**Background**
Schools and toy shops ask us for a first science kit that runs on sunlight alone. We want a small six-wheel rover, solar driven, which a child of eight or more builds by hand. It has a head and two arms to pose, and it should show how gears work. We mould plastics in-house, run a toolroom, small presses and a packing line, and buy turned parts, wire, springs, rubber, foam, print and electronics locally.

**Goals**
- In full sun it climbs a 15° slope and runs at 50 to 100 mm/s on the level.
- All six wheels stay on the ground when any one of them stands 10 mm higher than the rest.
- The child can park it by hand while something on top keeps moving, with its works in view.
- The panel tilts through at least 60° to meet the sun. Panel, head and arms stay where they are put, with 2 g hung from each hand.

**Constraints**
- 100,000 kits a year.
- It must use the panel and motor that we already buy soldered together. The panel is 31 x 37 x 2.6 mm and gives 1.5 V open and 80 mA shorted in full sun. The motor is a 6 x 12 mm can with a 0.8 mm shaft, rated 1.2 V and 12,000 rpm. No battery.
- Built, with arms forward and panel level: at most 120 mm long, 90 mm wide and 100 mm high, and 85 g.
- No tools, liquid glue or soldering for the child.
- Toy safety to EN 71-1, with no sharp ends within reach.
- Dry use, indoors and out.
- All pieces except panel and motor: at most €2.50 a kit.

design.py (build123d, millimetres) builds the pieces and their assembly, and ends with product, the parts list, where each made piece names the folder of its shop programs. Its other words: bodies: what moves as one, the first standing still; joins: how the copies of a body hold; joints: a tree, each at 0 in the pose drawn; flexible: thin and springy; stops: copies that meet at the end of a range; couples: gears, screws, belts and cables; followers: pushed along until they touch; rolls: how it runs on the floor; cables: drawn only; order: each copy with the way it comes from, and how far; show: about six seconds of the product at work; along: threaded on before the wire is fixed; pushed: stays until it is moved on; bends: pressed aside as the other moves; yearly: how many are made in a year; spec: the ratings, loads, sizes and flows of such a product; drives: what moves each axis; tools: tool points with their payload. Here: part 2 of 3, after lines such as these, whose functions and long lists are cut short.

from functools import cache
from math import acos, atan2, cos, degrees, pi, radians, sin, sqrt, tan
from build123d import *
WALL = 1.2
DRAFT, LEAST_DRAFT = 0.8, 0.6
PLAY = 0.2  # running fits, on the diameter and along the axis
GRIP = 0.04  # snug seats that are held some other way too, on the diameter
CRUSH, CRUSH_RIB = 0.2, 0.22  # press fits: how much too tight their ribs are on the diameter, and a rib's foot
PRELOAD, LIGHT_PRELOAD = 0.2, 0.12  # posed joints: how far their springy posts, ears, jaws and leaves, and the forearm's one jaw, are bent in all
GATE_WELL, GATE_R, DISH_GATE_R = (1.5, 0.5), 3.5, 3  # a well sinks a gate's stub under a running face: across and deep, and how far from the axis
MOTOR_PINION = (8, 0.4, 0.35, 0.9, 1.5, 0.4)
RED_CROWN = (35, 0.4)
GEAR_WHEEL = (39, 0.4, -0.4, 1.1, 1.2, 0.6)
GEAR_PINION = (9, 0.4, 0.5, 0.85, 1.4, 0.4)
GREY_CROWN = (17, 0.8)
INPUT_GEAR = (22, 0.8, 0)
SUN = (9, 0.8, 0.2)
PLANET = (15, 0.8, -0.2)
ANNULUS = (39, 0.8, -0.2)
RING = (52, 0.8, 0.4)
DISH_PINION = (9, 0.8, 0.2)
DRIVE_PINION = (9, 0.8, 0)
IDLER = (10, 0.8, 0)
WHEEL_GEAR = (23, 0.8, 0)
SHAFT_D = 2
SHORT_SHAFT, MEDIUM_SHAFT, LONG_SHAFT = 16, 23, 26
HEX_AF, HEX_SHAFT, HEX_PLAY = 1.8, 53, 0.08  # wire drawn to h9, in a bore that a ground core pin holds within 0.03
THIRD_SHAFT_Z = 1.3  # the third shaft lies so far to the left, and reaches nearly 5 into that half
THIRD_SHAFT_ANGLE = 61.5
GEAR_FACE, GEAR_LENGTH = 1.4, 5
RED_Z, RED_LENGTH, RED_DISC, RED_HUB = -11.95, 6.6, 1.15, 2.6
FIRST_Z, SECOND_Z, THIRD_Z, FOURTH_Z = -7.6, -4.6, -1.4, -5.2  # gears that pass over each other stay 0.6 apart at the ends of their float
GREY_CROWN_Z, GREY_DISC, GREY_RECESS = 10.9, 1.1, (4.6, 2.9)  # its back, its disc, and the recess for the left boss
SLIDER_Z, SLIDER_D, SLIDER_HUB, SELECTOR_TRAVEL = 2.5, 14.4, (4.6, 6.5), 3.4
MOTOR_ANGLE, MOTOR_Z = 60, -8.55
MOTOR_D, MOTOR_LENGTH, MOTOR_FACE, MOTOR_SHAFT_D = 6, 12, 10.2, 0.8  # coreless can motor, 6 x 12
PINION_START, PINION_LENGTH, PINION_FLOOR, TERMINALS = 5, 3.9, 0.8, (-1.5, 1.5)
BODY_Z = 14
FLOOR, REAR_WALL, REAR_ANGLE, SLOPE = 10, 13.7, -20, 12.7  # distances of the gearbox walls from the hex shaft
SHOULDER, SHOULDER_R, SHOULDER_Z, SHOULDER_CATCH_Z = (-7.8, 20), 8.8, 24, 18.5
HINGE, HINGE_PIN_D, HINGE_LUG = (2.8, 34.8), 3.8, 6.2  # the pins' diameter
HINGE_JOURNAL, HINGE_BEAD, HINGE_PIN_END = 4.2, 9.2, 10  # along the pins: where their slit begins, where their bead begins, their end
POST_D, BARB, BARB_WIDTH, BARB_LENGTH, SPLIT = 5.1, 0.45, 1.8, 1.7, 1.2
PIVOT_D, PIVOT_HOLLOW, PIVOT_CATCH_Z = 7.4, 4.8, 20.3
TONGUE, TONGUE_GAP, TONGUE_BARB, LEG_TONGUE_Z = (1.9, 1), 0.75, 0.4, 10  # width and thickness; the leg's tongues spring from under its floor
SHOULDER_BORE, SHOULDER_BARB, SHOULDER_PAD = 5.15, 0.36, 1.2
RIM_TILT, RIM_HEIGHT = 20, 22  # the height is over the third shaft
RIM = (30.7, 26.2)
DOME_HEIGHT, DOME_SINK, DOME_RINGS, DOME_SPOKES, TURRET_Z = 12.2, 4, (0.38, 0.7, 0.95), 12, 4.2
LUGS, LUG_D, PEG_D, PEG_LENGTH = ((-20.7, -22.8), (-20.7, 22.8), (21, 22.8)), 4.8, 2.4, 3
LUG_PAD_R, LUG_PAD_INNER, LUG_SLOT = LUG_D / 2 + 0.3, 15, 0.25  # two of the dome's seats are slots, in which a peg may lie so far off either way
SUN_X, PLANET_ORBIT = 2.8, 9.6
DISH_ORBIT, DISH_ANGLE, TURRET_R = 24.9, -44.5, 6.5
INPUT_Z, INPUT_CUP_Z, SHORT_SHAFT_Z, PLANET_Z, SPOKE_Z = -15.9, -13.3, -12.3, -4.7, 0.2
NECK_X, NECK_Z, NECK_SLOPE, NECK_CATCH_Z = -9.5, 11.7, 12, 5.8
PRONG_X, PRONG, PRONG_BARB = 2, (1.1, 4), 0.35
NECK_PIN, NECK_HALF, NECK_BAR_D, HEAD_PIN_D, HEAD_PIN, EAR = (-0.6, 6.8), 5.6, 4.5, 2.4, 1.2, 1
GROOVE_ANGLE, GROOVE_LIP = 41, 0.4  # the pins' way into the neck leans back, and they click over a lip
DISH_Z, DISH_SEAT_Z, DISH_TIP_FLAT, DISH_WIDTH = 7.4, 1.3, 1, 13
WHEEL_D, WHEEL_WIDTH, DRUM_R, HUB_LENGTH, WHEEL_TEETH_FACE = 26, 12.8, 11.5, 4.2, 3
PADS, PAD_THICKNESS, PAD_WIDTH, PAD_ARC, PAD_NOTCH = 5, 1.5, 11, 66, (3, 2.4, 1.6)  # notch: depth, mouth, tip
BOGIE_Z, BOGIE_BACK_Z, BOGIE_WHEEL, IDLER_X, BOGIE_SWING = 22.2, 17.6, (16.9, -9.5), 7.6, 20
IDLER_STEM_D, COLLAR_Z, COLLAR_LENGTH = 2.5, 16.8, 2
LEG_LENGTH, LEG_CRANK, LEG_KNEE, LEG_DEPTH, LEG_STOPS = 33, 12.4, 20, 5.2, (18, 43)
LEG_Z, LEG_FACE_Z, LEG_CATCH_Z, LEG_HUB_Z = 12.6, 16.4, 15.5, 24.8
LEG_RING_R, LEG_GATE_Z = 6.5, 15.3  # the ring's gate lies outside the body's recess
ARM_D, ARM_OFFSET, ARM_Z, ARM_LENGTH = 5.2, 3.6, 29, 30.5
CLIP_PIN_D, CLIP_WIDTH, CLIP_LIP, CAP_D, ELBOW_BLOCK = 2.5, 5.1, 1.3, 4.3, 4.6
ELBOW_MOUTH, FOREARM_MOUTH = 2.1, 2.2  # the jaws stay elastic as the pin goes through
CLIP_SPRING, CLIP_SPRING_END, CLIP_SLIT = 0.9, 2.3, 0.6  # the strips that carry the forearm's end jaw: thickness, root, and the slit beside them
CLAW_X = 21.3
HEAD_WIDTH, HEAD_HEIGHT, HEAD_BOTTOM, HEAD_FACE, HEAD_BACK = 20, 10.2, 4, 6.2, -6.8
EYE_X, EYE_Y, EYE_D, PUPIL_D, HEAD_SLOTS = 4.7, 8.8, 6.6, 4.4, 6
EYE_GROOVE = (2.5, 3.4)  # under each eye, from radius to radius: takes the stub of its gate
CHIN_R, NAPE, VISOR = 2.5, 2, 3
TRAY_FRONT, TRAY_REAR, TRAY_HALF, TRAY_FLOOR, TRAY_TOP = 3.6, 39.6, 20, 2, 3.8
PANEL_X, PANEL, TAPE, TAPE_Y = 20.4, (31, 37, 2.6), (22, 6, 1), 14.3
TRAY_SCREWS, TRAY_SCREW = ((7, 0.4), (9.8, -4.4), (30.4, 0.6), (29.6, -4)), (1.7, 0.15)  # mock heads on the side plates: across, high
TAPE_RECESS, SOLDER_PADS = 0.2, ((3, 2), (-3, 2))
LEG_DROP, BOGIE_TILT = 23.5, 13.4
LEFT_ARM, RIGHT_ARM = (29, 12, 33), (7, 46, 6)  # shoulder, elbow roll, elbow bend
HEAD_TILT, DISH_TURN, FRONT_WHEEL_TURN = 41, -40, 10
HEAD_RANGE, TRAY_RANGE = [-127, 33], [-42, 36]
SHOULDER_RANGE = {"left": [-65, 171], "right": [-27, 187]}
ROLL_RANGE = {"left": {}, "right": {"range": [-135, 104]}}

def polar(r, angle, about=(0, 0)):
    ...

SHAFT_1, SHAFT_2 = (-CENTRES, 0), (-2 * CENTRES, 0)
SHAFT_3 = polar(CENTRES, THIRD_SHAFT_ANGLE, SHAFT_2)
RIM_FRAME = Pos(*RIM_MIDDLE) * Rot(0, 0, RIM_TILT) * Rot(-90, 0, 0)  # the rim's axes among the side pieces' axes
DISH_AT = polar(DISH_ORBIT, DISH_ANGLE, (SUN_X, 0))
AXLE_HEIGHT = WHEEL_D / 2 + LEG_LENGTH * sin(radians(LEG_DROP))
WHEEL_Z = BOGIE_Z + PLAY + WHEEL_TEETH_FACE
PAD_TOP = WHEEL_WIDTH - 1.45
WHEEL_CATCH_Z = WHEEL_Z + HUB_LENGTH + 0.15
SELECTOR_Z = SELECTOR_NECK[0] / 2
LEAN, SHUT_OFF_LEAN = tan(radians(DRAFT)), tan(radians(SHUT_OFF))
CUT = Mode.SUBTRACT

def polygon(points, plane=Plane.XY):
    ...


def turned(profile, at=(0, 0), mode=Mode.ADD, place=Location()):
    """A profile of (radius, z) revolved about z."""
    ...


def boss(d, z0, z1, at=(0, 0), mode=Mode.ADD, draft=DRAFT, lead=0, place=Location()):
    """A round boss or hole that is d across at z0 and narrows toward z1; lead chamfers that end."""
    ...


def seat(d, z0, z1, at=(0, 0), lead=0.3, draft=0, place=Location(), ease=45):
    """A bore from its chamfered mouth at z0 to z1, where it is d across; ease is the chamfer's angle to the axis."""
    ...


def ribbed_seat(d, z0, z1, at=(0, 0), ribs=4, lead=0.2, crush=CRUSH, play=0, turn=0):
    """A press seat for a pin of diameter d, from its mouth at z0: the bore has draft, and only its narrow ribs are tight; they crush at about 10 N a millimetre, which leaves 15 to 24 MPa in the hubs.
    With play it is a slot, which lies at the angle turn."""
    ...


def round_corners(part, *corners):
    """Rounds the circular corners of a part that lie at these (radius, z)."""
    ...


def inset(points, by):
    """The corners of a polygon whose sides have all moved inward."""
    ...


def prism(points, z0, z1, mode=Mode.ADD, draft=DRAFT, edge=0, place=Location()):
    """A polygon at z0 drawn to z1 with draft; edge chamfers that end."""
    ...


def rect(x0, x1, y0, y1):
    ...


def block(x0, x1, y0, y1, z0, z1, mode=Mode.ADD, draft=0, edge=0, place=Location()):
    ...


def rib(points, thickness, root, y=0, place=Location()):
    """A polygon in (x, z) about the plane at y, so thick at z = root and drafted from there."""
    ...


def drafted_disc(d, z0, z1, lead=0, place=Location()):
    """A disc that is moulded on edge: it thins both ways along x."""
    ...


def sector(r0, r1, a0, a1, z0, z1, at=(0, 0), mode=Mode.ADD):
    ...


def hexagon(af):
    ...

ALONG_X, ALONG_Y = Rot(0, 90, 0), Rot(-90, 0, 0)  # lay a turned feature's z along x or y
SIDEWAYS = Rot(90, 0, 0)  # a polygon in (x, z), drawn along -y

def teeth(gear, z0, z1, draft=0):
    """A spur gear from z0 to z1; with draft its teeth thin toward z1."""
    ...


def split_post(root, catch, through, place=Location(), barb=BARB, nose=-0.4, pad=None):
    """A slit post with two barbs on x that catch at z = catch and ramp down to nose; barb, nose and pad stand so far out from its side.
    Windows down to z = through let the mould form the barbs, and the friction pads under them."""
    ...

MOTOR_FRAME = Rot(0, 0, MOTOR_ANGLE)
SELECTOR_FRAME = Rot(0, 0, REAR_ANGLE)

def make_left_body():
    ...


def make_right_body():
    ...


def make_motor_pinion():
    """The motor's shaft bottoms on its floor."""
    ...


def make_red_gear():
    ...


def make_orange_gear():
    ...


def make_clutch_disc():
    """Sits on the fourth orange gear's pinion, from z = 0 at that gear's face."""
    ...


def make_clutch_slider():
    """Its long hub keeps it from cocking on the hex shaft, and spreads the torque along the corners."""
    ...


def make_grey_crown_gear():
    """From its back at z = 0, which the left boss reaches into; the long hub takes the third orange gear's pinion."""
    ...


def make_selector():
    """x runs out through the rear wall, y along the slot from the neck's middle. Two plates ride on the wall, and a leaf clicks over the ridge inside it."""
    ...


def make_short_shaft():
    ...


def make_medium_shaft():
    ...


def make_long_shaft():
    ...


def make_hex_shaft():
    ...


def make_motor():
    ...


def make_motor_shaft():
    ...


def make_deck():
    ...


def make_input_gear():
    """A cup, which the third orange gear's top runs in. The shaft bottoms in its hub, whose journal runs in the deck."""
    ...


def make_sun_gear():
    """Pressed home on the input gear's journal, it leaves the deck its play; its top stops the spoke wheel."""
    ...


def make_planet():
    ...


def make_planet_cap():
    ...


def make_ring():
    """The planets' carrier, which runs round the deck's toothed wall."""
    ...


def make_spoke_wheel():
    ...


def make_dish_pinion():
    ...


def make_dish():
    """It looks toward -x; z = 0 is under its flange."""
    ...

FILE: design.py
def ellipsoid(depth):
    """The dome's surface so far under its skin; the poles lie below the rim."""
    high = DOME_HEIGHT + DOME_SINK
    long, wide = (r / sqrt(1 - (DOME_SINK / high) ** 2) for r in RIM)
    ball = Solid.make_sphere(1).rotate(Axis.Z, -90).rotate(Axis.Y, 90).rotate(Axis.X, 90)
    return Pos(0, 0, -DOME_SINK) * ball.transform_geometry(Matrix([[long - depth, 0, 0, 0], [0, wide - depth, 0, 0], [0, 0, high - depth, 0]]))


@cache
def dome_skin(depth=0):
    """The dome's outer body, or with a depth the room under it."""
    with BuildPart() as skin:
        add(ellipsoid(depth))
        turret = (DISH_AT[0] - 0.3, DISH_AT[1])
        boss(2 * (TURRET_R - depth) + 0.1, -2, TURRET_Z - depth, turret, draft=1.5)
        boss(2 * (5.5 + depth), TURRET_Z - depth, DOME_HEIGHT, turret, CUT, draft=-3)
        block(-40, 40, -40, 40, -30, -1 if depth else 0, CUT)
    return skin.part


def make_dome():
    with BuildPart() as lines:
        for size in DOME_RINGS:
            with BuildSketch(Plane.XY.offset(0.6)):
                Ellipse(RIM[0] * size + 0.15, RIM[1] * size + 0.15)
                Ellipse(RIM[0] * size - 0.15, RIM[1] * size - 0.15, mode=CUT)
            extrude(amount=DOME_HEIGHT)
        for k in range(DOME_SPOKES // 2):
            block(-RIM[0], RIM[0], -0.15, 0.15, 0.6, DOME_HEIGHT + 0.6, place=Rot(0, 0, 360 * k / DOME_SPOKES))
        boss(2 * TURRET_R + 1.5, 0, DOME_HEIGHT + 1, DISH_AT, CUT, draft=0)
        add(ellipsoid(0.15), mode=CUT)
    with BuildPart() as room:
        add(dome_skin(WALL))
        boss(8.4, NECK_CATCH_Z, DOME_HEIGHT, (NECK_X, 0), CUT, draft=-DRAFT)
        x, y = PRONG_X + PRONG[0] / 2 + 0.07, PRONG[1] / 2 + 0.1
        block(NECK_X - x, NECK_X + x, -y, y, NECK_CATCH_Z, NECK_Z - 1.8, draft=LEAST_DRAFT)  # the neck's long prongs catch under this well
        boss(7.2, DISH_SEAT_Z + PLAY, TURRET_Z, DISH_AT, CUT, draft=0)
        block(RIM[0] - 4.7, RIM[0], -0.55, 0.55, 0, 7, CUT, -DRAFT)  # backs the place where the raised tray stops
    with BuildPart() as dome:
        add(dome_skin())
        add(lines.part, mode=CUT)
        boss(10.6, 7, 14, (NECK_X, 0))
        block(-5.8, 5.8, -5.8, 5.8, 0, 4, CUT, place=Pos(NECK_X, 0, NECK_Z) * Rot(0, -NECK_SLOPE, 0))
        for x, y in LUGS:
            boss(LUG_D, 0, PEG_LENGTH + WALL, (x, y), lead=0.3)
            toward = Pos(x, y) * Rot(0, 0, degrees(atan2(-y, -x / 1.6)))
            prism([(0, -1.8), (6, -3.4), (6, 3.4), (0, 1.8)], 0, 1.2, draft=0, place=toward)
            block(1, 6.4, -0.55, 0.55, 1, 3, place=toward)
        add(room.part, mode=CUT)
        # the front right seat is round and places the dome; the other two are slots that point at it, with a rib on each flank
        for at, shape in zip(LUGS, (dict(ribs=2, play=LUG_SLOT, turn=90), dict(ribs=4), dict(ribs=2, play=LUG_SLOT))):
            ribbed_seat(PEG_D, 0, PEG_LENGTH + 0.1, at, crush=0.7 * CRUSH, **shape)  # PC bears less steady stress than ABS
        for way in (-1, 1):
            x = NECK_X + way * PRONG_X
            block(x - PRONG[0] / 2 - 0.02 - 0.5 * (way > 0), x + PRONG[0] / 2 + 0.02 + 0.5 * (way < 0), -PRONG[1] / 2 - 0.05, PRONG[1] / 2 + 0.05, NECK_Z - 1.9, 15, CUT)
        seat(5, TURRET_Z, DISH_SEAT_Z, DISH_AT)
    return dome.part


def make_neck():
    """From the middle of the dome's pad. The head's pins slide down a ramped groove in each end of the bar and click into its bores."""
    x, z = NECK_PIN
    catch, pad = NECK_CATCH_Z - NECK_Z - 0.05, Rot(0, -NECK_SLOPE, 0)
    bore, lip = HEAD_PIN_D + PLAY / 2, NECK_HALF - HEAD_PIN + GROOVE_LIP
    with BuildPart() as neck:
        for way in (-1, 1):
            inner, outer = PRONG_X - PRONG[0] / 2, PRONG_X + PRONG[0] / 2
            root = way * inner * tan(radians(NECK_SLOPE))
            hook = [(inner - 0.4, root + 0.1), (inner, root - 0.8), (inner, catch - 1.6), (outer - 0.1, catch - 1.6), (outer + PRONG_BARB, catch - 0.3), (outer + PRONG_BARB, catch), (outer, catch), (outer, root + 0.5)]
            prism([(way * u, v) for u, v in hook], -PRONG[1] / 2, PRONG[1] / 2, draft=0, place=SIDEWAYS)
        drafted_disc(10.2, 0, 1.2, 0.3, pad * Rot(0, 0, 90))
        prism([(-4.7, 0), (-2.9, -1.1), (-2.9, 1.1)], 0.8, 1.6, draft=0, place=pad)
        prism([(-2.2, 0.3), (2.6, 1.2), (x + 1.4, z), (x - 1.4, z)], -1.9, 1.9, draft=0, place=SIDEWAYS)
        for way in (-1, 1):
            across = Pos(x, 0, z) * Rot(90 * way, 0, 0)
            boss(NECK_BAR_D, 0, NECK_HALF, lead=0.3, place=across)
            block(-0.7, 0.7, *sorted((way * 1.5, way * (NECK_BAR_D / 2 + 0.35))), 0, NECK_HALF - 1.5, draft=LEAST_DRAFT, place=across)  # the rib on the bar
            seat(bore, NECK_HALF, NECK_HALF - HEAD_PIN - 0.3, lead=0.15, place=across)
            boss(HEAD_PIN_D - 0.2, NECK_HALF - HEAD_PIN - 0.3, 0.8, mode=CUT, draft=1.5, place=across)
            ramp = [(lip, 0), (lip, bore / 2 + 0.1), (lip - 0.7, bore / 2 + 1.6), (NECK_HALF + 1, bore / 2 + 1.6), (NECK_HALF + 1, 0)]
            prism([(-way * u, v) for u, v in ramp], -bore / 2 - 0.03, bore / 2 + 0.03, CUT, 0, place=Pos(x, 0, z) * Rot(0, GROOVE_ANGLE, 0) * Plane.YZ.location)
    return neck.part


def make_head():
    """It looks along z, from the pins in its ears. The slots are open below, so that each ear springs together with the rib that it stands on."""
    half, top = HEAD_WIDTH / 2, HEAD_BOTTOM + HEAD_HEIGHT
    outline = [(-half, HEAD_BOTTOM), (half, HEAD_BOTTOM), (half, top - 2), (half - 2, top), (2 - half, top), (-half, top - 2)]
    inner, side, ear_face = inset(outline, WALL), Plane.YZ.location, NECK_HALF - PRELOAD / 2
    with BuildPart() as head:
        prism(outline, HEAD_FACE, HEAD_BACK)
        cheek = top - 4.2
        prism([(half, cheek), *outline[2:], (-half, cheek), (WALL - half, cheek), *inner[:1:-1], (half - WALL, cheek)], HEAD_FACE, HEAD_FACE + VISOR, draft=0)
        prism([(cheek - 0.1, HEAD_FACE), (cheek, HEAD_FACE), (top - 2.2, HEAD_FACE + VISOR), (cheek - 0.1, HEAD_FACE + VISOR)], -half - 1, half + 1, CUT, 0, place=side)
        with BuildSketch(Plane.YZ):  # the round chin and the bevelled nape
            with Locations((HEAD_BOTTOM + CHIN_R, HEAD_FACE - CHIN_R)):
                Rectangle(CHIN_R + 1, CHIN_R + 1, align=(Align.MAX, Align.MIN))
                Circle(CHIN_R, mode=CUT)
            add(polygon([(HEAD_BOTTOM, HEAD_BACK), (HEAD_BOTTOM + NAPE, HEAD_BACK), (HEAD_BOTTOM, HEAD_BACK + NAPE)]))
        extrude(amount=half + 1, both=True, mode=CUT)
        pitch = (HEAD_WIDTH - 1.6) / HEAD_SLOTS
        for k in range(HEAD_SLOTS):
            x0, x1 = -half + 1.35 + k * pitch, -half + 0.25 + (k + 1) * pitch
            roof = [min(top - 1.35, top + half - 3.9 - abs(x)) for x in (x1, x0)]
            prism([(x0, HEAD_BOTTOM - 1), (x1, HEAD_BOTTOM - 1), (x1, roof[0]), (x0, roof[1])], HEAD_BACK, HEAD_FACE - 1.8, CUT, LEAST_DRAFT)
        for way in (-1, 1):
            boss(EYE_D + 0.6, HEAD_FACE - 0.4, HEAD_FACE + 0.1, (way * EYE_X, EYE_Y), CUT, draft=0)
            turned(rect(*EYE_GROOVE, HEAD_FACE - 0.4 - GATE_WELL[1], HEAD_FACE), (way * EYE_X, EYE_Y), CUT)
            with BuildSketch(Plane.XZ.shift_origin((way * EYE_X, 0, 0)).offset(-EYE_Y)):
                with BuildLine():
                    brow = Polyline((0, HEAD_FACE + 2), (0, HEAD_FACE - 0.4), (PUPIL_D / 2, HEAD_FACE - 0.4), (PUPIL_D / 2, HEAD_FACE + 1.2), (PUPIL_D / 2 - 0.25, HEAD_FACE + 1.5))
                    TangentArc(brow @ 0, brow @ 1, tangent=(1, 0))
                make_face()
            revolve(axis=Axis((way * EYE_X, EYE_Y, 0), (0, 0, 1)))
            with BuildSketch(Plane.YZ.offset(way * (ear_face + EAR / 2))):
                Circle(1.9)
                Polygon((0, 1.9), (0, -1.9), (HEAD_BOTTOM + 0.2, -3), (HEAD_BOTTOM + 0.2, 2.2), align=None)
            extrude(amount=EAR / 2, both=True)
            tip = ear_face - HEAD_PIN
            boss(HEAD_PIN_D, ear_face + 0.2, tip, draft=0, place=Rot(0, 90 * way, 0))
            prism([(way * u, v) for u, v in ((tip, -0.6), (tip + 0.4, -1.3), (tip, -1.3))], -2, 2, CUT, 0)  # the pin's 30 degree ramp
        for y in (EYE_Y - 2.2, EYE_Y + 2.4):
            boss(1.1, HEAD_FACE - 0.3, HEAD_FACE + 0.4, (0, y), draft=0, lead=0.2)
    return head.part


def make_eye():
    with BuildPart() as eye:
        boss(EYE_D, 0, 3, draft=0, lead=0.2)
        ribbed_seat(PUPIL_D, 0, 1.9, ribs=8, lead=0.1)
        seat(PUPIL_D + GRIP, 3, 1.9, lead=0.2)
    return eye.part


# ---- Tray and panel

def make_tray():
    """From its hinge, level."""
    with BuildPart() as plates:
        for way in (-1, 1):
            with BuildSketch(Plane.XZ.offset(way * (TRAY_HALF - 0.5))) as plate:
                Polygon((TRAY_FRONT + 1.4, TRAY_TOP - 1), (TRAY_FRONT + 1.4, -1), (TRAY_FRONT + 4.4, -6.3), (32, -5.9), (32.1, TRAY_TOP - 1), align=None)
                fillet(plate.vertices(), 1.4)
            extrude(amount=way * 1.5)
        block(0, TRAY_REAR, -TRAY_HALF - 0.8, TRAY_HALF + 0.8, TRAY_TOP, -7, Mode.INTERSECT, DRAFT)
    with BuildPart() as tray:
        block(TRAY_FRONT, TRAY_REAR, -TRAY_HALF, TRAY_HALF, TRAY_TOP - 1, TRAY_TOP, edge=0.6)
        block(TRAY_FRONT, TRAY_REAR, -TRAY_HALF, TRAY_HALF, TRAY_TOP - 1, -1.8, draft=DRAFT)
        block(TRAY_FRONT + 1.3, TRAY_REAR - 1.3, 1.3 - TRAY_HALF, TRAY_HALF - 1.3, TRAY_FLOOR - WALL, -1.8, CUT, -DRAFT)
        for way in (-1, 1):
            rib([(TRAY_FRONT + 0.1, -1.7), (TRAY_FRONT + 0.9, -5.8), (31, -5.5), (33.5, -1.7)], WALL, -1.7, way * (TRAY_HALF - 0.68))
        add(plates.part)
        for way in (-1, 1):
            for x, z in TRAY_SCREWS:
                head = Pos(x, way * (TRAY_HALF + 0.8 - (TRAY_TOP - z) * LEAN), z) * Rot(-90 * way, 0, 45)
                boss(TRAY_SCREW[0], -0.1, TRAY_SCREW[1], draft=30, place=head)
                block(-1, 1, -0.15, 0.15, 0.03, 1, CUT, place=head)
        block(PANEL_X - PANEL[0] / 2 - 0.3, PANEL_X + PANEL[0] / 2 + 0.3, -PANEL[1] / 2 - 0.3, PANEL[1] / 2 + 0.3, TRAY_FLOOR, TRAY_TOP, CUT)
        with BuildSketch(Plane.XY.offset(TRAY_FLOOR)):
            with Locations((PANEL_X, -TAPE_Y), (PANEL_X, TAPE_Y)):
                Rectangle(TAPE[0] + 0.6, TAPE[1] + 0.4)
        extrude(amount=-TAPE_RECESS, mode=CUT)
        with BuildSketch(Plane.XY.offset(TRAY_FLOOR)):
            with Locations((PANEL_X, 0)):
                RectangleRounded(12.4, 12.4, 2)
        extrude(amount=-WALL, mode=CUT)
        with BuildSketch(Plane.XZ):
            Circle(2)
            Polygon((0, 2), (0, -2), (TRAY_FRONT + 0.5, -1.7), (TRAY_FRONT + 0.5, 2), align=None)
        extrude(amount=HINGE_LUG / 2, both=True)
        block(-0.6, TRAY_FRONT - 0.4, 1.5 - HINGE_LUG / 2, HINGE_LUG / 2 - 1.5, -2.1, 0.8, CUT)
        for way in (-1, 1):
            across = Rot(90 * way, 0, 0)
            boss(HINGE_PIN_D - PRELOAD, HINGE_LUG / 2, HINGE_BEAD, draft=LEAST_DRAFT, place=across)
            boss(HINGE_PIN_D, HINGE_BEAD, HINGE_PIN_END, draft=0, lead=0.2, place=across)
            # slit and flatted, so that the two halves spring and press the bead at their tip into the socket
            for y0, y1, x in ((-2, 2, 0.5), (-2, -1.35, 2), (1.35, 2, 2)):
                block(-x, x, y0, y1, HINGE_JOURNAL, HINGE_PIN_END, CUT, place=across)
    return tray.part


def make_panel_tape():
    with BuildPart() as tape:
        with BuildSketch():
            RectangleRounded(*TAPE[:2], 0.5)
        extrude(amount=TAPE[2])
    return tape.part


def make_solar_panel():
    long, wide, high = PANEL
    with BuildPart() as panel:
        Box(long, wide, high, align=(Align.CENTER, Align.CENTER, Align.MIN))
        fillet(panel.edges().group_by(Axis.Z)[-1], 1.5)
        with Locations((0, 0, high)), GridLocations(0, 2.6, 1, 13):
            Box(long - 5, 0.3, 0.2, mode=CUT)
        for at in SOLDER_PADS:
            boss(2, 0, -0.5, at, lead=0.2)
    return panel.part


# ---- Running gear

def wheel(driven):
    """From the drum's inner face at z = 0 to its mouth."""
    lip, back = WHEEL_WIDTH - 1.4, -WHEEL_TEETH_FACE if driven else 0
    with BuildPart() as toothed:
        teeth(WHEEL_GEAR, 0, -WHEEL_TEETH_FACE, LEAST_DRAFT)
        boss(14.2, -WHEEL_TEETH_FACE, 0, mode=CUT, draft=1.5)
    with BuildPart() as part:
        turned([(7, 0), (DRUM_R - 0.5, 0), (DRUM_R - 0.1, 0.4), (DRUM_R + 0.1, lip), (WHEEL_D / 2 - 0.1, lip), (WHEEL_D / 2 - 0.1, lip + 0.4), (11.9, WHEEL_WIDTH), (10.6, WHEEL_WIDTH),
                (10.2, WALL), (7.9, WALL), (5.2, HUB_LENGTH), (0, HUB_LENGTH), (0, back), (3.8, back), (3.9, HUB_LENGTH - WALL), (4.6, HUB_LENGTH - WALL), (7, 0.4)])
        round_corners(part, (10.2, WALL))
        if driven:
            add(toothed.part)
        for k in range(PADS):  # a long rib between two pads, and a short one in each pad's notch
            rib([(DRUM_R - 0.5, 0.6), (12.6, 0.6), (12.8, lip), (DRUM_R - 0.5, lip)], 1.15, lip, place=Rot(0, 0, 360 * (k + 0.5) / PADS))
            depth, mouth, tip = PAD_NOTCH
            prism([(-mouth / 2 + 0.15, lip), (-tip / 2 + 0.15, lip - depth + 0.1), (tip / 2 - 0.15, lip - depth + 0.1), (mouth / 2 - 0.15, lip)], DRUM_R - 0.5, 12.6, draft=0, place=Rot(0, 0, 360 * k / PADS) * Plane.YZ.location)
        for k in range(3):
            for y in (-1.35, 1.35):
                rib([(7.2, 1), (10.5, 1), (10.8, WHEEL_WIDTH - 0.5), (9.4, WHEEL_WIDTH - 0.5)], 1.2, 1, y, Rot(0, 0, 120 * k))
            rib([(3.5, back + 0.6), (7.3, back + 0.6), (7.3, 0.8), (4.8, HUB_LENGTH - 1), (3.5, HUB_LENGTH - 1)], 1.1, HUB_LENGTH, place=Rot(0, 0, 120 * k + 60))
        seat(POST_D + 0.1, back, HUB_LENGTH, draft=LEAST_DRAFT)
    return part.part


def make_front_wheel():
    return wheel(False)


def make_driven_wheel():
    return wheel(True)


def make_tread_pad():
    top = PAD_TOP
    depth, mouth, tip = PAD_NOTCH
    with BuildPart() as pad:
        sector(DRUM_R, DRUM_R + PAD_THICKNESS, -PAD_ARC / 2, PAD_ARC / 2, top - PAD_WIDTH, top)
        prism([(-mouth / 2, top), (-tip / 2, top - depth), (tip / 2, top - depth), (mouth / 2, top)], DRUM_R - 1, WHEEL_D, CUT, 0, place=Plane.YZ.location)
    return pad.part

def make_bogie():
    x, y = BOGIE_WHEEL
    outline = [(-11.4, 3.8), (-x - 0.4, y + 5), (-x + 4.6, y + 1.6), (-8.4, -3.8), (8.4, -3.8), (x - 4.6, y + 1.6), (x + 0.4, y + 5), (11.4, 3.8)]
    with BuildPart() as bogie:
        prism(outline, BOGIE_Z, BOGIE_BACK_Z)
        prism(inset(outline, WALL), BOGIE_Z - WALL, BOGIE_BACK_Z, CUT, -DRAFT)
        boss(10.5, BOGIE_Z, BODY_Z + PLAY, draft=LEAST_DRAFT)
        block(-1.6, 1.6, -6.5, -4.5, BOGIE_Z, BODY_Z + PLAY, draft=LEAST_DRAFT)
        seat(PIVOT_D + 0.05, BODY_Z + PLAY, BOGIE_Z, draft=LEAST_DRAFT, ease=20)
        boss(PIVOT_D + 2 * TONGUE_BARB + 1.5 * PLAY, PIVOT_CATCH_Z - 0.1, BOGIE_Z, mode=CUT, draft=0)
        for way in (-1, 1):
            boss(4.6, BOGIE_Z - WALL, COLLAR_Z + COLLAR_LENGTH + PLAY, (way * IDLER_X, 0), draft=0)
            seat(IDLER_STEM_D + PLAY, BOGIE_Z, COLLAR_Z, (way * IDLER_X, 0), lead=0.2)
            boss(11, BOGIE_Z, BOGIE_BACK_Z, (way * x, y))
            boss(11 - 2 * WALL, BOGIE_Z - WALL, BOGIE_BACK_Z, (way * x, y), CUT, draft=-DRAFT)
            split_post(BOGIE_Z, WHEEL_CATCH_Z, BOGIE_Z - WALL, Pos(way * x, y))
    return bogie.part


def make_idler():
    with BuildPart() as idler:
        teeth(IDLER, BOGIE_Z + PLAY, BOGIE_Z + WHEEL_TEETH_FACE)
        boss(IDLER_STEM_D, BOGIE_Z + PLAY, COLLAR_Z, draft=0, lead=0.3)
        seat(2.2, BOGIE_Z + WHEEL_TEETH_FACE, BOGIE_Z + PLAY + WALL)
    return idler.part


def make_collar():
    with BuildPart() as collar:
        boss(4.3, COLLAR_Z + COLLAR_LENGTH, COLLAR_Z, draft=0)
        ribbed_seat(IDLER_STEM_D, COLLAR_Z + COLLAR_LENGTH, COLLAR_Z, lead=0.15)
    return collar.part


def make_drive_pinion():
    """Pressed home, the shaft's end meets the shoulder in its cap, and the teeth stay clear of the bogie."""
    flange, end = WHEEL_Z, HEX_SHAFT / 2
    cap, socket = flange + 2.7, end - 2.8
    with BuildPart() as pinion:
        turned([(0, flange), (5.3, flange), (5.3, flange + 1), (4.6, flange + 1.7), (2.4, cap), (0, cap)])
        for way in (-1, 1):
            block(-1.3, 1.3, *sorted((way * 4.5, way * 6)), flange, cap, CUT)
            for x in (-1.3, 0.4):
                block(x, x + 0.9, *sorted((way * 2.9, way * 6)), flange + 1.2, cap, CUT)
        teeth(DRIVE_PINION, flange, BOGIE_Z + PLAY)
        boss(4.4, BOGIE_Z + PLAY, BOGIE_Z - 2, lead=0.3)
        seat(SHAFT_D + PLAY, BOGIE_Z - 2, socket, lead=0.2, draft=LEAST_DRAFT)
        boss(SHAFT_D + PLAY, socket, socket + 0.4, mode=CUT, draft=30)
        prism(hexagon(HEX_AF + GRIP), socket, end, CUT, 0)
        flat, tip = (HEX_AF + GRIP) / 2, (HEX_AF - CRUSH) / 2
        section = lambda z, r: Wire.make_polygon([(flat + 0.06, -CRUSH_RIB / 2, z), (flat + 0.06, CRUSH_RIB / 2, z), (r, CRUSH_RIB / 8, z), (r, -CRUSH_RIB / 8, z)])
        ridge = Solid.make_loft([section(socket + 0.4, flat + 0.05), section(socket + 0.8, tip), section(end, tip)], ruled=True)
        add([Rot(0, 0, 30 + 120 * k) * ridge for k in range(3)])
        boss(1.1, end, cap, mode=CUT, draft=0)
        seat(2.4, cap, end + 0.9, lead=0.2)
    return pinion.part


LEG_HUB = Pos(-LEG_LENGTH, 0)
KNEE = polar(LEG_KNEE, 180 + LEG_CRANK)
LEG_RISE = (KNEE[0], 8.3 - LEG_LENGTH)  # where the beam leaves the body's side, and where it reaches the hub's rim


def leg_parting(x):
    """The beam's widest line, which climbs from its middle to the hub's rim."""
    return leg_ramp(x, (LEG_Z + LEG_FACE_Z) / 2, LEG_HUB_Z)


def leg_ramp(x, low, high):
    return low + (high - low) * min(max((LEG_RISE[0] - x) / (LEG_RISE[0] - LEG_RISE[1]), 0), 1)


def leg_section(x):
    """The beam's I section at x, drafted both ways from the parting."""
    y = KNEE[1] * (x / KNEE[0] if x >= KNEE[0] else (x + LEG_LENGTH) / (KNEE[0] + LEG_LENGTH))
    half, parting = LEG_DEPTH / 2 / cos(radians(LEG_CRANK)), leg_parting(x) - 0.1
    low, high = leg_ramp(x + 1.7, LEG_Z, LEG_Z + LEG_HUB_Z - LEG_FACE_Z), leg_ramp(x, LEG_FACE_Z, LEG_HUB_Z)
    outer, inner = min(parting + 0.7, high - 0.05), low + leg_ramp(x, 1.3, 1.8)
    side = [(half - 1.2, inner), (half - 1.1, low), (half - (parting - low) * LEAN, low), (half, parting), (half - (high - parting) * LEAN, high), (half - 1.1, high), (half - 1.2, outer)]
    return Wire.make_polygon([(x, y + u, z) for u, z in side] + [(x, y - u, z) for u, z in side[::-1]])


def make_left_leg():
    thick = LEG_FACE_Z - LEG_Z
    with BuildPart() as leg:
        add(Solid.make_loft([leg_section(x) for x in (-5, LEG_RISE[0], LEG_RISE[0] - 1.7, LEG_RISE[1], LEG_RISE[1] - 1.7, 3 - LEG_LENGTH)], ruled=True))
        middle = LEG_Z + thick / 2
        turned([(0, LEG_Z), (6.4, LEG_Z), (LEG_RING_R, middle), (LEG_RING_R, LEG_GATE_Z), (6.4, LEG_FACE_Z - 0.5), (5.9, LEG_FACE_Z), (4.2, LEG_FACE_Z), (3.8, LEG_CATCH_Z), (0, LEG_CATCH_Z)])
        turned([(0, LEG_FACE_Z), (4.2, LEG_FACE_Z), (3.8, LEG_CATCH_Z), (0, LEG_CATCH_Z)], mode=CUT)
        turned([(3.8, LEG_Z), (5.3, LEG_Z), (5.2, LEG_CATCH_Z - WALL), (3.9, LEG_CATCH_Z - WALL)], mode=CUT)
        seat(POST_D + PLAY, LEG_Z, LEG_FACE_Z, lead=0.25, ease=20)
        floor = LEG_HUB_Z - 5
        for mode, rim, bulge, end in ((Mode.ADD, 8.1, (6.8, floor + 1), (4.2, floor - 1.8)), (CUT, 6.9, (5.9, floor + 1.9), (3.9, floor))):
            with BuildSketch(Plane.XZ.shift_origin((-LEG_LENGTH, 0, 0))):
                with BuildLine():
                    ThreePointArc((rim, LEG_HUB_Z), bulge, end)
                    Polyline(end, (0, end[1]), (0, LEG_HUB_Z), (rim, LEG_HUB_Z))
                make_face()
            revolve(axis=Axis((-LEG_LENGTH, 0, 0), (0, 0, 1)), mode=mode)
        turned([(0, floor - 2), (3.8, floor - 2), (3.7, floor - 1.1), (0, floor - 1.1)], mode=CUT, place=LEG_HUB)
        split_post(floor, LEG_HUB_Z + PLAY + HUB_LENGTH + 0.15, floor - 2, LEG_HUB)
        with Locations((-LEG_LENGTH, 0, floor - 0.5)):
            Sphere(2.4, arc_size2=0)
    return leg.part


def make_right_leg():
    with BuildPart() as leg:
        add(mirror(make_left_leg(), Plane.XY, mode=Mode.PRIVATE))
    return leg.part


# ---- Arms

def barrel(start, end, pockets, way, place):
    """An arm's round link along x, cored from one side by two pockets."""
    r = ARM_D / 2
    turned([(0, start), (r - 0.5, start), (r, start + 0.7), (r, end - 0.7), (r - 0.5, end), (0, end)], place=place * ALONG_X)
    middle = sum(pockets) / 2
    for x0, x1 in ((pockets[0], middle - 0.55), (middle + 0.55, pockets[1])):
        block(x0, x1, -1.4, 1.4, way * r, -way * 1.1, CUT, DRAFT, place=place)


ARM_AXIS = Pos(0, ARM_OFFSET, ARM_Z) * Rot(0, 0, 180)
ARM_POST_TURN = -30
ARM_POST = Rot(0, 0, ARM_POST_TURN) * Rot(180, 0, 0)
ARM_FLOOR_Z = 26.4


def make_left_upper_arm():
    base = SHOULDER_Z + 0.1
    with BuildPart() as arm:
        turned([(0, base), (7.2, base), (7.1, base + 1.5), (6.3, ARM_Z), (5.6, 31), (5, 31.6), (0, 31.6)])
        boss(3.9, 3.5, 9, draft=0, place=ARM_AXIS * ALONG_X)
        prism([(-3.5, 1.6), (-7.1, 1.6), (-6.4, 3.6), (-4.7, 5.6), (-3.5, 5.6)], ARM_Z, base, draft=LEAST_DRAFT)
        barrel(8.8, ARM_LENGTH, (11, ARM_LENGTH - 2), -1, ARM_AXIS)
        end = ARM_LENGTH + CLIP_WIDTH + PLAY
        turned([(0, ARM_LENGTH), (CLIP_PIN_D / 2, ARM_LENGTH), (CLIP_PIN_D / 2, end), (CAP_D / 2, end), (CAP_D / 2, end + 1), (CAP_D / 2 - 0.3, end + 1.3), (0, end + 1.3)], place=ARM_AXIS * ALONG_X)
        boss(8.2, 31.6, ARM_FLOOR_Z + WALL, mode=CUT)
        turned([(0, base), (5.9, base), (5.3, ARM_FLOOR_Z), (0, ARM_FLOOR_Z)], mode=CUT)
        block(-0.55, 0.55, -4.3, 4.3, ARM_FLOOR_Z + 1, 30.6, place=Rot(0, 0, ARM_POST_TURN))
        play = (SHOULDER_BORE - POST_D) / 2  # the post is free in its socket but for the pads at its springy end
        split_post(-ARM_FLOOR_Z, 0.1 - SHOULDER_CATCH_Z, -ARM_FLOOR_Z - WALL, ARM_POST, barb=play + SHOULDER_BARB, nose=-0.1, pad=play + PRELOAD / 2)
    return arm.part


def make_right_upper_arm():
    with BuildPart() as arm:
        add(mirror(make_left_upper_arm(), Plane.XY, mode=Mode.PRIVATE))
    return arm.part


def clip_mouth(width):
    """A clip's way in, opening toward -x from the pin at the origin."""
    half = width / 2
    return [(0, half), (-1.3, half), (-2.7, half + 0.6), (-2.7, -half - 0.6), (-1.3, -half), (0, -half)]


def make_elbow():
    """Clips round the upper arm's pin, along z, and carries the forearm's pin along x."""
    end = ELBOW_BLOCK + CLIP_WIDTH + PLAY
    with BuildPart() as elbow:
        with BuildSketch():
            with Locations(((ELBOW_BLOCK - 2.6) / 2, 0)):
                RectangleRounded(ELBOW_BLOCK + 2.6, ARM_D, 0.7)
            Circle((CLIP_PIN_D - PRELOAD) / 2, mode=CUT)
            add(polygon(clip_mouth(ELBOW_MOUTH)), mode=CUT)
            with Locations((2.9, 0)):
                SlotOverall(3, 1.2, rotation=90, mode=CUT)
            with Locations((1.8, 0)):  # the jaws spring from behind the slot
                Rectangle(2, 0.9, mode=CUT)
        extrude(amount=CLIP_WIDTH / 2, both=True)
        turned([(0, ELBOW_BLOCK), (CLIP_PIN_D / 2, ELBOW_BLOCK), (CLIP_PIN_D / 2, end), (CAP_D / 2, end), (CAP_D / 2, end + 1), (CAP_D / 2 - 0.2, end + 1.2), (0, end + 1.2)], place=ALONG_X)
    return elbow.part


def make_forearm():
    """Clips round the elbow's pin, along y, and reaches along x."""
    r = ARM_D / 2
    with BuildPart() as arm:
        with BuildSketch(Plane.XZ):
            with Locations((0.8, 0)):
                RectangleRounded(6.8, ARM_D, 1)
        extrude(amount=CLIP_WIDTH / 2, both=True)
        boss(3.8, 4, 5.4, draft=0, place=ALONG_X)
        barrel(5.2, 16.6, (6.6, 15.2), 1, Location())
        boss(2.4, 16.4, 18, draft=0, place=ALONG_X)
        with BuildSketch():
            with Locations((CLAW_X, 0)):
                Circle(3.6)
                Circle(2.4, mode=CUT)
            Polygon((CLAW_X, 0), (CLAW_X + 4.2, -2.4), (CLAW_X + 4.2, 2.4), align=None, mode=CUT)
        extrude(amount=2, both=True)
        boss(2.8, -2.3, 2.3, (18.4, 0), draft=0)
        for way in (-1, 1):
            boss(1, way * 2.3, way * 1.3, (18.4, 0), CUT)
        boss(CLIP_PIN_D - LIGHT_PRELOAD, -r, r, mode=CUT, draft=0, place=ALONG_Y)
        prism(clip_mouth(FOREARM_MOUTH), -CLIP_LIP, CLIP_LIP, CUT, 0, place=Plane(x_dir=(0, 0, -1), z_dir=(0, 1, 0), origin=(0, 0, 0)).location)
        # the end jaw springs on two long, thin strips with round corners; the pin lies on a rest on each
        pin, floor = CLIP_PIN_D / 2, CLIP_SPRING - r
        with BuildSketch(Plane.XZ.offset(CLIP_LIP), mode=Mode.PRIVATE) as notch:
            add(polygon(rect(-pin, CLIP_SPRING_END, floor, r + 1)))
            fillet(notch.vertices().group_by(Axis.Y)[0], 0.4)
            add(polygon([(-0.45, floor), (0.45, floor), (0.25, -pin), (-0.25, -pin)]), mode=CUT)
        for offset in (0, CLIP_LIP + r):
            extrude(Pos(0, offset, 0) * notch.sketch, r - CLIP_LIP, dir=(0, -1, 0), mode=CUT)
        block(-pin, pin, -CLIP_LIP, CLIP_LIP, -r, 0, CUT)
        for way in (-1, 1):
            block(0, CLIP_SPRING_END, *sorted((way * (CLIP_LIP - CLIP_SLIT), way * CLIP_LIP)), -r, r, CUT)
        with BuildSketch(Plane.XY.offset(r)):
            with Locations((3.3, 0)):
                SlotOverall(2.8, 0.9, rotation=90)
        extrude(amount=-2.4, mode=CUT)
    return arm.part


# ---- Places

def meshed(driver, turn, follower, toward):
    """The follower's turn that puts it in mesh; toward is its direction from the driver."""
    return toward + 180 + (180 - (turn - toward) * driver[0]) / follower[0]


def spun(at, z, turn=0):
    return Pos(*at, z) * Rot(0, 0, turn)


BODY = Pos(0, 0, AXLE_HEIGHT) * Rot(90, 0, 0)  # side pieces: the rover looks toward -x, and its left is -y
SIDES = {"left": BODY, "right": BODY * Rot(0, 180, 0)}
DOME = BODY * RIM_FRAME
MOTOR = BODY * MOTOR_FRAME * Pos(MOTOR_FACE, 0, MOTOR_Z) * ALONG_X
TRAY = Pos(HINGE[0], 0, AXLE_HEIGHT + HINGE[1])
SOLAR_PANEL = TRAY * Pos(PANEL_X, 0, TRAY_FLOOR - TAPE_RECESS + TAPE[2])
NECK = DOME * Pos(NECK_X, 0, NECK_Z)
HEAD = NECK * Pos(NECK_PIN[0], 0, NECK_PIN[1]) * Rot(0, HEAD_TILT, 0) * Plane((0, 0, 0), x_dir=(0, -1, 0), z_dir=(-1, 0, 0)).location
SELECTOR = BODY * SELECTOR_FRAME * Pos(0, 0, SELECTOR_Z) * Rot(90, 0, 0)

RED_TURN = MOTOR_ANGLE + 180 / RED_CROWN[0]
FIRST_TURN = meshed(GEAR_PINION, RED_TURN, GEAR_WHEEL, 180)
SECOND_TURN = meshed(GEAR_PINION, FIRST_TURN, GEAR_WHEEL, 180)
THIRD_TURN = meshed(GEAR_PINION, SECOND_TURN, GEAR_WHEEL, THIRD_SHAFT_ANGLE)
FOURTH_TURN = meshed(GEAR_PINION, FIRST_TURN, GEAR_WHEEL, 0)
INPUT_TURN = -90 + (180 - (THIRD_TURN - RIM_TILT - 90) * GREY_CROWN[0]) / INPUT_GEAR[0]
RING_TURN = 27
SUN_TURN = meshed(PLANET, RING_TURN * (1 - ANNULUS[0] / PLANET[0]), SUN, RING_TURN + 180)
DISH_PINION_TURN = meshed(RING, RING_TURN, DISH_PINION, DISH_ANGLE) % (360 / DISH_PINION[0]) + DISH_TURN

ORANGE_GEARS = [BODY * spun(SHAFT_1, FIRST_Z, FIRST_TURN), BODY * spun(SHAFT_2, SECOND_Z, SECOND_TURN),
                BODY * spun(SHAFT_3, THIRD_Z, THIRD_TURN), BODY * spun((0, 0), FOURTH_Z, FOURTH_TURN)]
SUN_AXIS = DOME * Pos(SUN_X, 0)
ORBIT = [RING_TURN + 120 * k for k in range(3)]
PLANETS = [SUN_AXIS * spun(polar(PLANET_ORBIT, a), 0, meshed(SUN, SUN_TURN, PLANET, a)) for a in ORBIT]
DISH = DOME * spun(DISH_AT, 0, DISH_PINION_TURN)

AXLE_TURN = {"left": FOURTH_TURN, "right": -FOURTH_TURN}
BOGIE_TURN = {"left": -BOGIE_TILT, "right": BOGIE_TILT}
BOGIES = {side: SIDES[side] * Rot(0, 0, BOGIE_TURN[side]) for side in SIDES}
IDLERS, WHEELS = {}, {}
for side, way, name in (("left", -1, "middle"), ("left", 1, "rear"), ("right", 1, "middle"), ("right", -1, "rear")):
    idler_turn = meshed(DRIVE_PINION, AXLE_TURN[side] - BOGIE_TURN[side], IDLER, 90 - 90 * way)
    toward = degrees(atan2(BOGIE_WHEEL[1], way * (BOGIE_WHEEL[0] - IDLER_X)))
    IDLERS[f"{side} {name}"] = BOGIES[side] * spun((way * IDLER_X, 0), 0, idler_turn)
    WHEELS[f"{side} {name}"] = BOGIES[side] * spun((way * BOGIE_WHEEL[0], BOGIE_WHEEL[1]), WHEEL_Z, meshed(IDLER, idler_turn, WHEEL_GEAR, toward))
LEG = BODY * spun(SHAFT_2, 0, LEG_DROP)
WHEELS["left front"] = LEG * LEG_HUB * spun((0, 0), LEG_HUB_Z + PLAY, FRONT_WHEEL_TURN)
WHEELS["right front"] = LEG * LEG_HUB * Rot(0, 180, 0) * spun((0, 0), LEG_HUB_Z + PLAY, FRONT_WHEEL_TURN)

UPPER_ARMS, ELBOWS, FOREARMS = {}, {}, {}
for side, way, (lift, roll, bend) in (("left", 1, LEFT_ARM), ("right", -1, RIGHT_ARM)):
    UPPER_ARMS[side] = BODY * spun(SHOULDER, 0, -lift)
    clip = Pos(-ARM_LENGTH - (CLIP_WIDTH + PLAY) / 2, ARM_OFFSET, way * ARM_Z) * Rot(0, -90, 0)
    ELBOWS[side] = UPPER_ARMS[side] * clip * Rot(0, 0, 90 + way * (roll - 90))
    wrist = Plane((ELBOW_BLOCK + (CLIP_WIDTH + PLAY) / 2, 0, 0), x_dir=(0, 0, 1), z_dir=(0, way, 0))
    FOREARMS[side] = ELBOWS[side] * Rot(-bend, 0, 0) * wrist.location

if __name__ == "__main__":
    orange_gear, medium_shaft, planet, planet_cap = make_orange_gear(), make_medium_shaft(), make_planet(), make_planet_cap()
    bogie, idler, collar, drive_pinion = make_bogie(), make_idler(), make_collar(), make_drive_pinion()
    driven_wheel, front_wheel, tread_pad = make_driven_wheel(), make_front_wheel(), make_tread_pad()
    elbow, forearm, eye, panel_tape = make_elbow(), make_forearm(), make_eye(), make_panel_tape()
    assembly = Compound(children=[
        BODY * make_right_body(),  # Right body-1
        BODY * make_left_body(),  # Left body-1
        MOTOR * make_motor(),  # Motor-1
        MOTOR * make_motor_shaft(),  # Motor shaft-1
        MOTOR * Pos(0, 0, PINION_START - MOTOR_FACE) * make_motor_pinion(),  # Motor pinion-1
        BODY * spun((0, 0), RED_Z, RED_TURN) * make_red_gear(),  # Red gear-1
        *[place * orange_gear for place in ORANGE_GEARS],  # Orange gear
        BODY * Pos(*SHAFT_1) * make_long_shaft(),  # Long shaft-1
        *[BODY * Pos(*at, z) * medium_shaft for at, z in ((SHAFT_2, 0), (SHAFT_3, THIRD_SHAFT_Z))],  # Medium shaft
        BODY * Rot(0, 0, FOURTH_TURN) * make_hex_shaft(),  # Hex shaft-1
        ORANGE_GEARS[3] * Pos(0, 0, GEAR_FACE) * make_clutch_disc(),  # Clutch disc-1
        BODY * spun((0, 0), SLIDER_Z, FOURTH_TURN) * make_clutch_slider(),  # Clutch slider-1
        SELECTOR * make_selector(),  # Selector-1
        BODY * spun(SHAFT_3, GREY_CROWN_Z, THIRD_TURN) * Rot(180, 0, 0) * make_grey_crown_gear(),  # Grey crown gear-1
        DOME * make_deck(),  # Deck-1
        SUN_AXIS * Pos(0, 0, SHORT_SHAFT_Z + SHORT_SHAFT / 2) * make_short_shaft(),  # Short shaft-1
        SUN_AXIS * Rot(0, 0, INPUT_TURN) * make_input_gear(),  # Input gear-1
        SUN_AXIS * Rot(0, 0, SUN_TURN) * make_sun_gear(),  # Sun gear-1
        *[place * planet for place in PLANETS],  # Planet
        *[SUN_AXIS * Pos(*polar(PLANET_ORBIT, a)) * planet_cap for a in ORBIT],  # Planet cap
        SUN_AXIS * Rot(0, 0, RING_TURN) * make_ring(),  # Ring-1
        SUN_AXIS * spun((0, 0), SPOKE_Z, RING_TURN) * make_spoke_wheel(),  # Spoke wheel-1
        DISH * make_dish_pinion(),  # Dish pinion-1
        DISH * Pos(0, 0, DISH_Z) * make_dish(),  # Dish-1
        DOME * make_dome(),  # Dome-1
        NECK * make_neck(),  # Neck-1
        HEAD * make_head(),  # Head-1
        *[HEAD * Pos(x, EYE_Y, HEAD_FACE - 0.4) * eye for x in (EYE_X, -EYE_X)],  # Eye
        TRAY * make_tray(),  # Tray-1
        *[TRAY * Pos(PANEL_X, y, TRAY_FLOOR - TAPE_RECESS) * panel_tape for y in (-TAPE_Y, TAPE_Y)],  # Panel tape
        SOLAR_PANEL * make_solar_panel(),  # Solar panel-1
        *[place * bogie for place in BOGIES.values()],  # Bogie
        *[SIDES[side] * Rot(0, 0, turn) * drive_pinion for side, turn in AXLE_TURN.items()],  # Drive pinion
        *[place * idler for place in IDLERS.values()],  # Idler
        *[place * collar for place in IDLERS.values()],  # Collar
        *[WHEELS[name] * driven_wheel for name in IDLERS],  # Driven wheel
        LEG * make_left_leg(),  # Left leg-1
        LEG * make_right_leg(),  # Right leg-1
        *[WHEELS[f"{side} front"] * front_wheel for side in SIDES],  # Front wheel
        *[place * Rot(0, 0, 360 * k / PADS) * tread_pad for place in WHEELS.values() for k in range(PADS)],  # Tread pad
        UPPER_ARMS["left"] * make_left_upper_arm(),  # Left upper arm-1
        UPPER_ARMS["right"] * make_right_upper_arm(),  # Right upper arm-1
        *[place * elbow for place in ELBOWS.values()],  # Elbow
        *[place * forearm for place in FOREARMS.values()],  # Forearm
    ])


# ---- The product

def point(place, *local):
    return [round(v, 3) for v in (place * Pos(*local)).position] if local else [round(v, 3) for v in place.position]


def heading(place, *local):
    return [round(v, 5) for v in (place * Pos(*local)).position - place.position]


def hinge(name, on, place, axis=(0, 0, 1), **more):
    """Each moving body has the name of its joint."""
    return {"name": name, "type": "hinge", "on": on, "moves": name, "at": point(place), "axis": heading(place, *axis), **more}


def put(copies, way=None, travel=30, **more):
    step = {"put": [copies] if isinstance(copies, str) else copies, **more}
    return {**step, "from": way, "travel": travel} if way else step


def moulded(finish, *names, material="ABS"):
    return {name: {"folder": name.lower().replace(" ", "_"), "material": material, "finish": finish} for name in names}


LEFT, RIGHT, UP = [0, -1, 0], [0, 1, 0], [0, 0, 1]
OUT = {"left": LEFT, "right": RIGHT}
RIM_UP, RIM_DOWN = heading(DOME, 0, 0, 1), heading(DOME, 0, 0, -1)
WHEEL_COPIES = dict(zip(WHEELS, [*(f"Driven wheel-{k}" for k in (1, 2, 3, 4)), "Front wheel-1", "Front wheel-2"]))
PAD_COPIES = {name: [f"Tread pad-{PADS * i + k + 1}" for k in range(PADS)] for i, name in enumerate(WHEELS)}
HALF = {"left": "Left body-1", "right": "Right body-1"}
NUMBER = {"left": 1, "right": 2}
STAGE = GEAR_PINION[0] / GEAR_WHEEL[0]
REDUCTION = RED_CROWN[0] / MOTOR_PINION[0] / STAGE ** 2  # motor to hex shaft
MOTOR_VOLTS, MOTOR_RPM = 1.2, 12000
SHORT_AMPS, BEST_AMPS, IDLE_AMPS, EFFICIENCY = 0.08, 0.065, 0.015, 0.69  # the panel, not the winding, limits the current
AXLE_TORQUE = MOTOR_VOLTS / (MOTOR_RPM * pi / 30) * REDUCTION * EFFICIENCY  # N m an ampere
RATED, PEAK = (round((amps - IDLE_AMPS) * AXLE_TORQUE, 4) for amps in (BEST_AMPS, SHORT_AMPS))
LEG_RANGE = [drop - LEG_DROP for drop in LEG_STOPS]
WHITE, ORANGE, GREY = "#e4e2d8 plastic", "#f25c14 plastic", "#454958 plastic"

bodies = {"frame": ["Right body-1"], "motor": ["Motor shaft-1", "Motor pinion-1"], "red gear": ["Red gear-1"], "first gear": ["Orange gear-1"],
          "second gear": ["Orange gear-2"], "third gear": ["Orange gear-3", "Grey crown gear-1"], "fourth gear": ["Orange gear-4", "Clutch disc-1"],
          "axle": ["Hex shaft-1", "Drive pinion-1", "Drive pinion-2"], "clutch": ["Clutch slider-1"], "selector": ["Selector-1"],
          "sun": ["Short shaft-1", "Input gear-1", "Sun gear-1", "Spoke wheel-1"], "ring": ["Ring-1", "Planet cap-1", "Planet cap-2", "Planet cap-3"],
          "dish": ["Dish pinion-1", "Dish-1"], "head": ["Head-1", "Eye-1", "Eye-2"], "panel": ["Tray-1", "Panel tape-1", "Panel tape-2", "Solar panel-1"]}
joints = [hinge("motor", "frame", MOTOR), hinge("red gear", "frame", BODY), hinge("axle", "frame", BODY),
          *[hinge(f"{name} gear", "frame", place) for name, place in zip(("first", "second", "third", "fourth"), ORANGE_GEARS)],
          {"name": "selector", "type": "slide", "on": "frame", "moves": "selector", "at": point(SELECTOR, REAR_WALL, 0, 0), "axis": LEFT, "range": [0, SELECTOR_TRAVEL], "holds_by": ["Selector-1", "Right body-1"]},
          {"name": "clutch", "type": "slide", "on": "axle", "moves": "clutch", "at": point(BODY, 0, 0, SLIDER_Z), "axis": LEFT, "range": [0, SELECTOR_TRAVEL]},
          hinge("sun", "frame", SUN_AXIS), hinge("ring", "frame", SUN_AXIS), hinge("dish", "frame", DISH),
          hinge("head", "frame", HEAD, (-1, 0, 0), range=HEAD_RANGE, holds_by=["Head-1", "Neck-1"]),
          hinge("panel", "frame", TRAY, (0, -1, 0), range=TRAY_RANGE, holds_by=["Tray-1", "Left body-1"])]  # the right pin grips too, half as hard
joins = [["Left body-1", "Right body-1", "press"], ["Left body-1", "Right body-1", "snap"], ["Motor-1", "Right body-1", "press"], ["Motor pinion-1", "Motor shaft-1", "press"],
         ["Grey crown gear-1", "Orange gear-3", "press"], ["Clutch disc-1", "Orange gear-4", "press"],
         *[[copy, "Short shaft-1", "press"] for copy in ("Input gear-1", "Sun gear-1", "Spoke wheel-1")],
         ["Dish-1", "Dish pinion-1", "press"], *[["Dome-1", half, "press"] for half in HALF.values()], ["Neck-1", "Dome-1", "snap"], ["Head-1", "Neck-1", "snap"]]
couples = [{"follows": "fourth gear", "drive": "axle", "ratio": 1, "between": ["Clutch disc-1", "Clutch slider-1"]},
           {"follows": "first gear", "drive": "fourth gear", "ratio": -1 / STAGE, "between": ["Orange gear-1", "Orange gear-4"]},
           {"follows": "red gear", "drive": "first gear", "ratio": -1 / STAGE, "between": ["Red gear-1", "Orange gear-1"]},
           {"follows": "motor", "drive": "red gear", "ratio": RED_CROWN[0] / MOTOR_PINION[0], "between": ["Motor pinion-1", "Red gear-1"]},
           {"follows": "second gear", "drive": "first gear", "ratio": -STAGE, "between": ["Orange gear-2", "Orange gear-1"]},
           {"follows": "third gear", "drive": "second gear", "ratio": -STAGE, "between": ["Orange gear-3", "Orange gear-2"]},
           {"follows": "sun", "drive": "third gear", "ratio": -GREY_CROWN[0] / INPUT_GEAR[0], "between": ["Input gear-1", "Grey crown gear-1"]},
           {"follows": "ring", "drive": "sun", "ratio": SUN[0] / (SUN[0] + ANNULUS[0]), "between": ["Planet-1", "Sun gear-1"], "planet": True},
           {"follows": "dish", "drive": "ring", "ratio": -RING[0] / DISH_PINION[0], "between": ["Dish pinion-1", "Ring-1"]}]
stops = [{"joint": "selector", "at": 0, "between": ["Selector-1", "Right body-1"]}, {"joint": "selector", "at": SELECTOR_TRAVEL, "between": ["Selector-1", "Left body-1"]}]

for k, place in enumerate(PLANETS, 1):
    bodies[f"planet {k}"] = [f"Planet-{k}"]
    joints.append(hinge(f"planet {k}", "ring", place))
    joins.append([f"Planet cap-{k}", "Ring-1", "press"])
    couples.append({"follows": f"planet {k}", "drive": "ring", "ratio": -ANNULUS[0] / PLANET[0], "between": [f"Planet-{k}", "Deck-1"], "planet": True})
for side, k in NUMBER.items():
    leg, arm, way = f"{side.title()} leg-1", f"{side.title()} upper arm-1", 1 if side == "left" else -1
    bodies |= {f"{side} bogie": [f"Bogie-{k}"], f"{side} leg": [leg], f"{side} shoulder": [arm], f"{side} elbow roll": [f"Elbow-{k}"], f"{side} elbow": [f"Forearm-{k}"]}
    joints += [hinge(f"{side} leg", "frame", LEG * Pos(0, 0, way * LEG_Z), range=LEG_RANGE, holds_by="load", lifted=True),
               hinge(f"{side} bogie", "frame", BODY * Pos(0, 0, way * BOGIE_BACK_Z), range=[BOGIE_TILT - BOGIE_SWING, BOGIE_TILT + BOGIE_SWING], holds_by="load", lifted=True),
               hinge(f"{side} shoulder", "frame", UPPER_ARMS[side] * Pos(0, 0, way * SHOULDER_Z), (0, 0, -1), range=SHOULDER_RANGE[side], holds_by=[arm, HALF[side]]),
               hinge(f"{side} elbow roll", f"{side} shoulder", ELBOWS[side], (0, 0, way), **ROLL_RANGE[side], holds_by=[f"Elbow-{k}", arm]),
               hinge(f"{side} elbow", f"{side} elbow roll", FOREARMS[side], (0, -way, 0), holds_by=[f"Forearm-{k}", f"Elbow-{k}"])]
    joins += [*[[copy, HALF[side], "snap"] for copy in (f"Bogie-{k}", leg, arm)], [f"Elbow-{k}", arm, "snap"], [f"Forearm-{k}", f"Elbow-{k}", "snap"],
              [f"Drive pinion-{k}", "Hex shaft-1", "press"], [f"Eye-{k}", "Head-1", "press"], [f"Panel tape-{k}", "Tray-1", "glue"], [f"Panel tape-{k}", "Solar panel-1", "glue"]]
    stops += [*[{"joint": f"{side} bogie", "at": BOGIE_TILT + end, "between": [f"Bogie-{k}", HALF[side]]} for end in (-BOGIE_SWING, BOGIE_SWING)],
              *[{"joint": f"{side} leg", "at": end, "between": [leg, HALF[side]]} for end in LEG_RANGE]]

for k, (name, place) in enumerate(WHEELS.items(), 1):
    side, wheel_copy, driven = name.split()[0], WHEEL_COPIES[name], name in IDLERS
    bodies[f"{name} wheel"] = [wheel_copy, *PAD_COPIES[name]]
    joints.append({**hinge(f"{name} wheel", f"{side} bogie" if driven else f"{side} leg", place), "axis": LEFT})
    joins += [[wheel_copy, f"Bogie-{NUMBER[side]}" if driven else f"{side.title()} leg-1", "snap"], *[[pad, wheel_copy, "glue"] for pad in PAD_COPIES[name]]]
    if driven:
        bodies[f"{name} idler"] = [f"Idler-{k}", f"Collar-{k}"]
        joints.append({**hinge(f"{name} idler", f"{side} bogie", IDLERS[name] * Pos(0, 0, BOGIE_Z)), "axis": LEFT})
        joins.append([f"Collar-{k}", f"Idler-{k}", "press"])
        # An idler follows the axle's turn against the bogie, so it also rolls round the pinion when the bogie rocks
        couples += [{"follows": f"{name} idler", "drive": "axle", "ratio": -DRIVE_PINION[0] / IDLER[0], "between": [f"Idler-{k}", f"Drive pinion-{NUMBER[side]}"]},
                    {"follows": f"{name} wheel", "drive": f"{name} idler", "ratio": -IDLER[0] / WHEEL_GEAR[0], "between": [wheel_copy, f"Idler-{k}"]}]

order = [put("Right body-1"), *[put(copy, LEFT, 60) for copy in ("Hex shaft-1", "Long shaft-1", "Medium shaft-1", "Medium shaft-2", "Red gear-1")],
         # the motor comes wired to the panel, and goes through the tray's window before the panel is stuck down
         {"group": "panel", "steps": [put("Tray-1"), put(["Panel tape-1", "Panel tape-2"], UP, 10), put("Solar panel-1", UP, 10)]},
         {"group": "motor", "steps": [put(["Motor-1", "Motor shaft-1"]), put("Motor pinion-1", heading(MOTOR, 0, 0, -1), 10)]}, put("@motor", LEFT, 45),
         *[put(copy, LEFT, 45) for copy in ("Orange gear-1", "Orange gear-2", "Orange gear-4", "Clutch disc-1", "Orange gear-3")],
         {"group": "selector", "steps": [put("Clutch slider-1"), put("Selector-1", heading(SELECTOR, 1, 0, 0), 10)]}, put("@selector", LEFT, 40),
         {"group": "carrier", "steps": [put("Ring-1"), put(["Planet-1", "Planet-2", "Planet-3"], RIM_DOWN, 10), put(["Planet cap-1", "Planet cap-2", "Planet cap-3"], RIM_DOWN, 10)]},
         {"group": "planetary set", "steps": [put("Input gear-1"), put("Short shaft-1", RIM_UP), put("Deck-1", RIM_UP), put("Sun gear-1", RIM_UP), put("@carrier", RIM_UP), put("Spoke wheel-1", RIM_UP)]},
         put("@planetary set", path=[[0, -2.1, 0], [30 * v for v in RIM_UP]]), put("Grey crown gear-1", LEFT, 40),
         put("@panel", LEFT, 50),
         put("Left body-1", LEFT, 60)]
for name in WHEELS:
    pads = [put(pad, heading(WHEELS[name], *polar(1, 360 * k / PADS), 0), 10) for k, pad in enumerate(PAD_COPIES[name])]
    order.append({"group": f"{name} wheel", "steps": [put(WHEEL_COPIES[name]), *pads]})
for side, k in NUMBER.items():
    out, back = OUT[side], [-v for v in OUT[side]]
    order += [put(f"{side.title()} leg-1", out), put(f"@{side} front wheel", out),
              {"group": f"{side} bogie", "steps": [put(f"Bogie-{k}"), put([f"Idler-{2 * k - 1}", f"Idler-{2 * k}"], out, 15), put([f"Collar-{2 * k - 1}", f"Collar-{2 * k}"], back, 15)]},
              put(f"@{side} bogie", out), put(f"Drive pinion-{k}", out), put(f"@{side} middle wheel", out), put(f"@{side} rear wheel", out),
              {"group": f"{side} arm", "steps": [put(f"{side.title()} upper arm-1"), put(f"Elbow-{k}", heading(ELBOWS[side], 1, 0, 0), 10), put(f"Forearm-{k}", heading(FOREARMS[side], 0, 0, -1), 10)]},
              put(f"@{side} arm", out)]
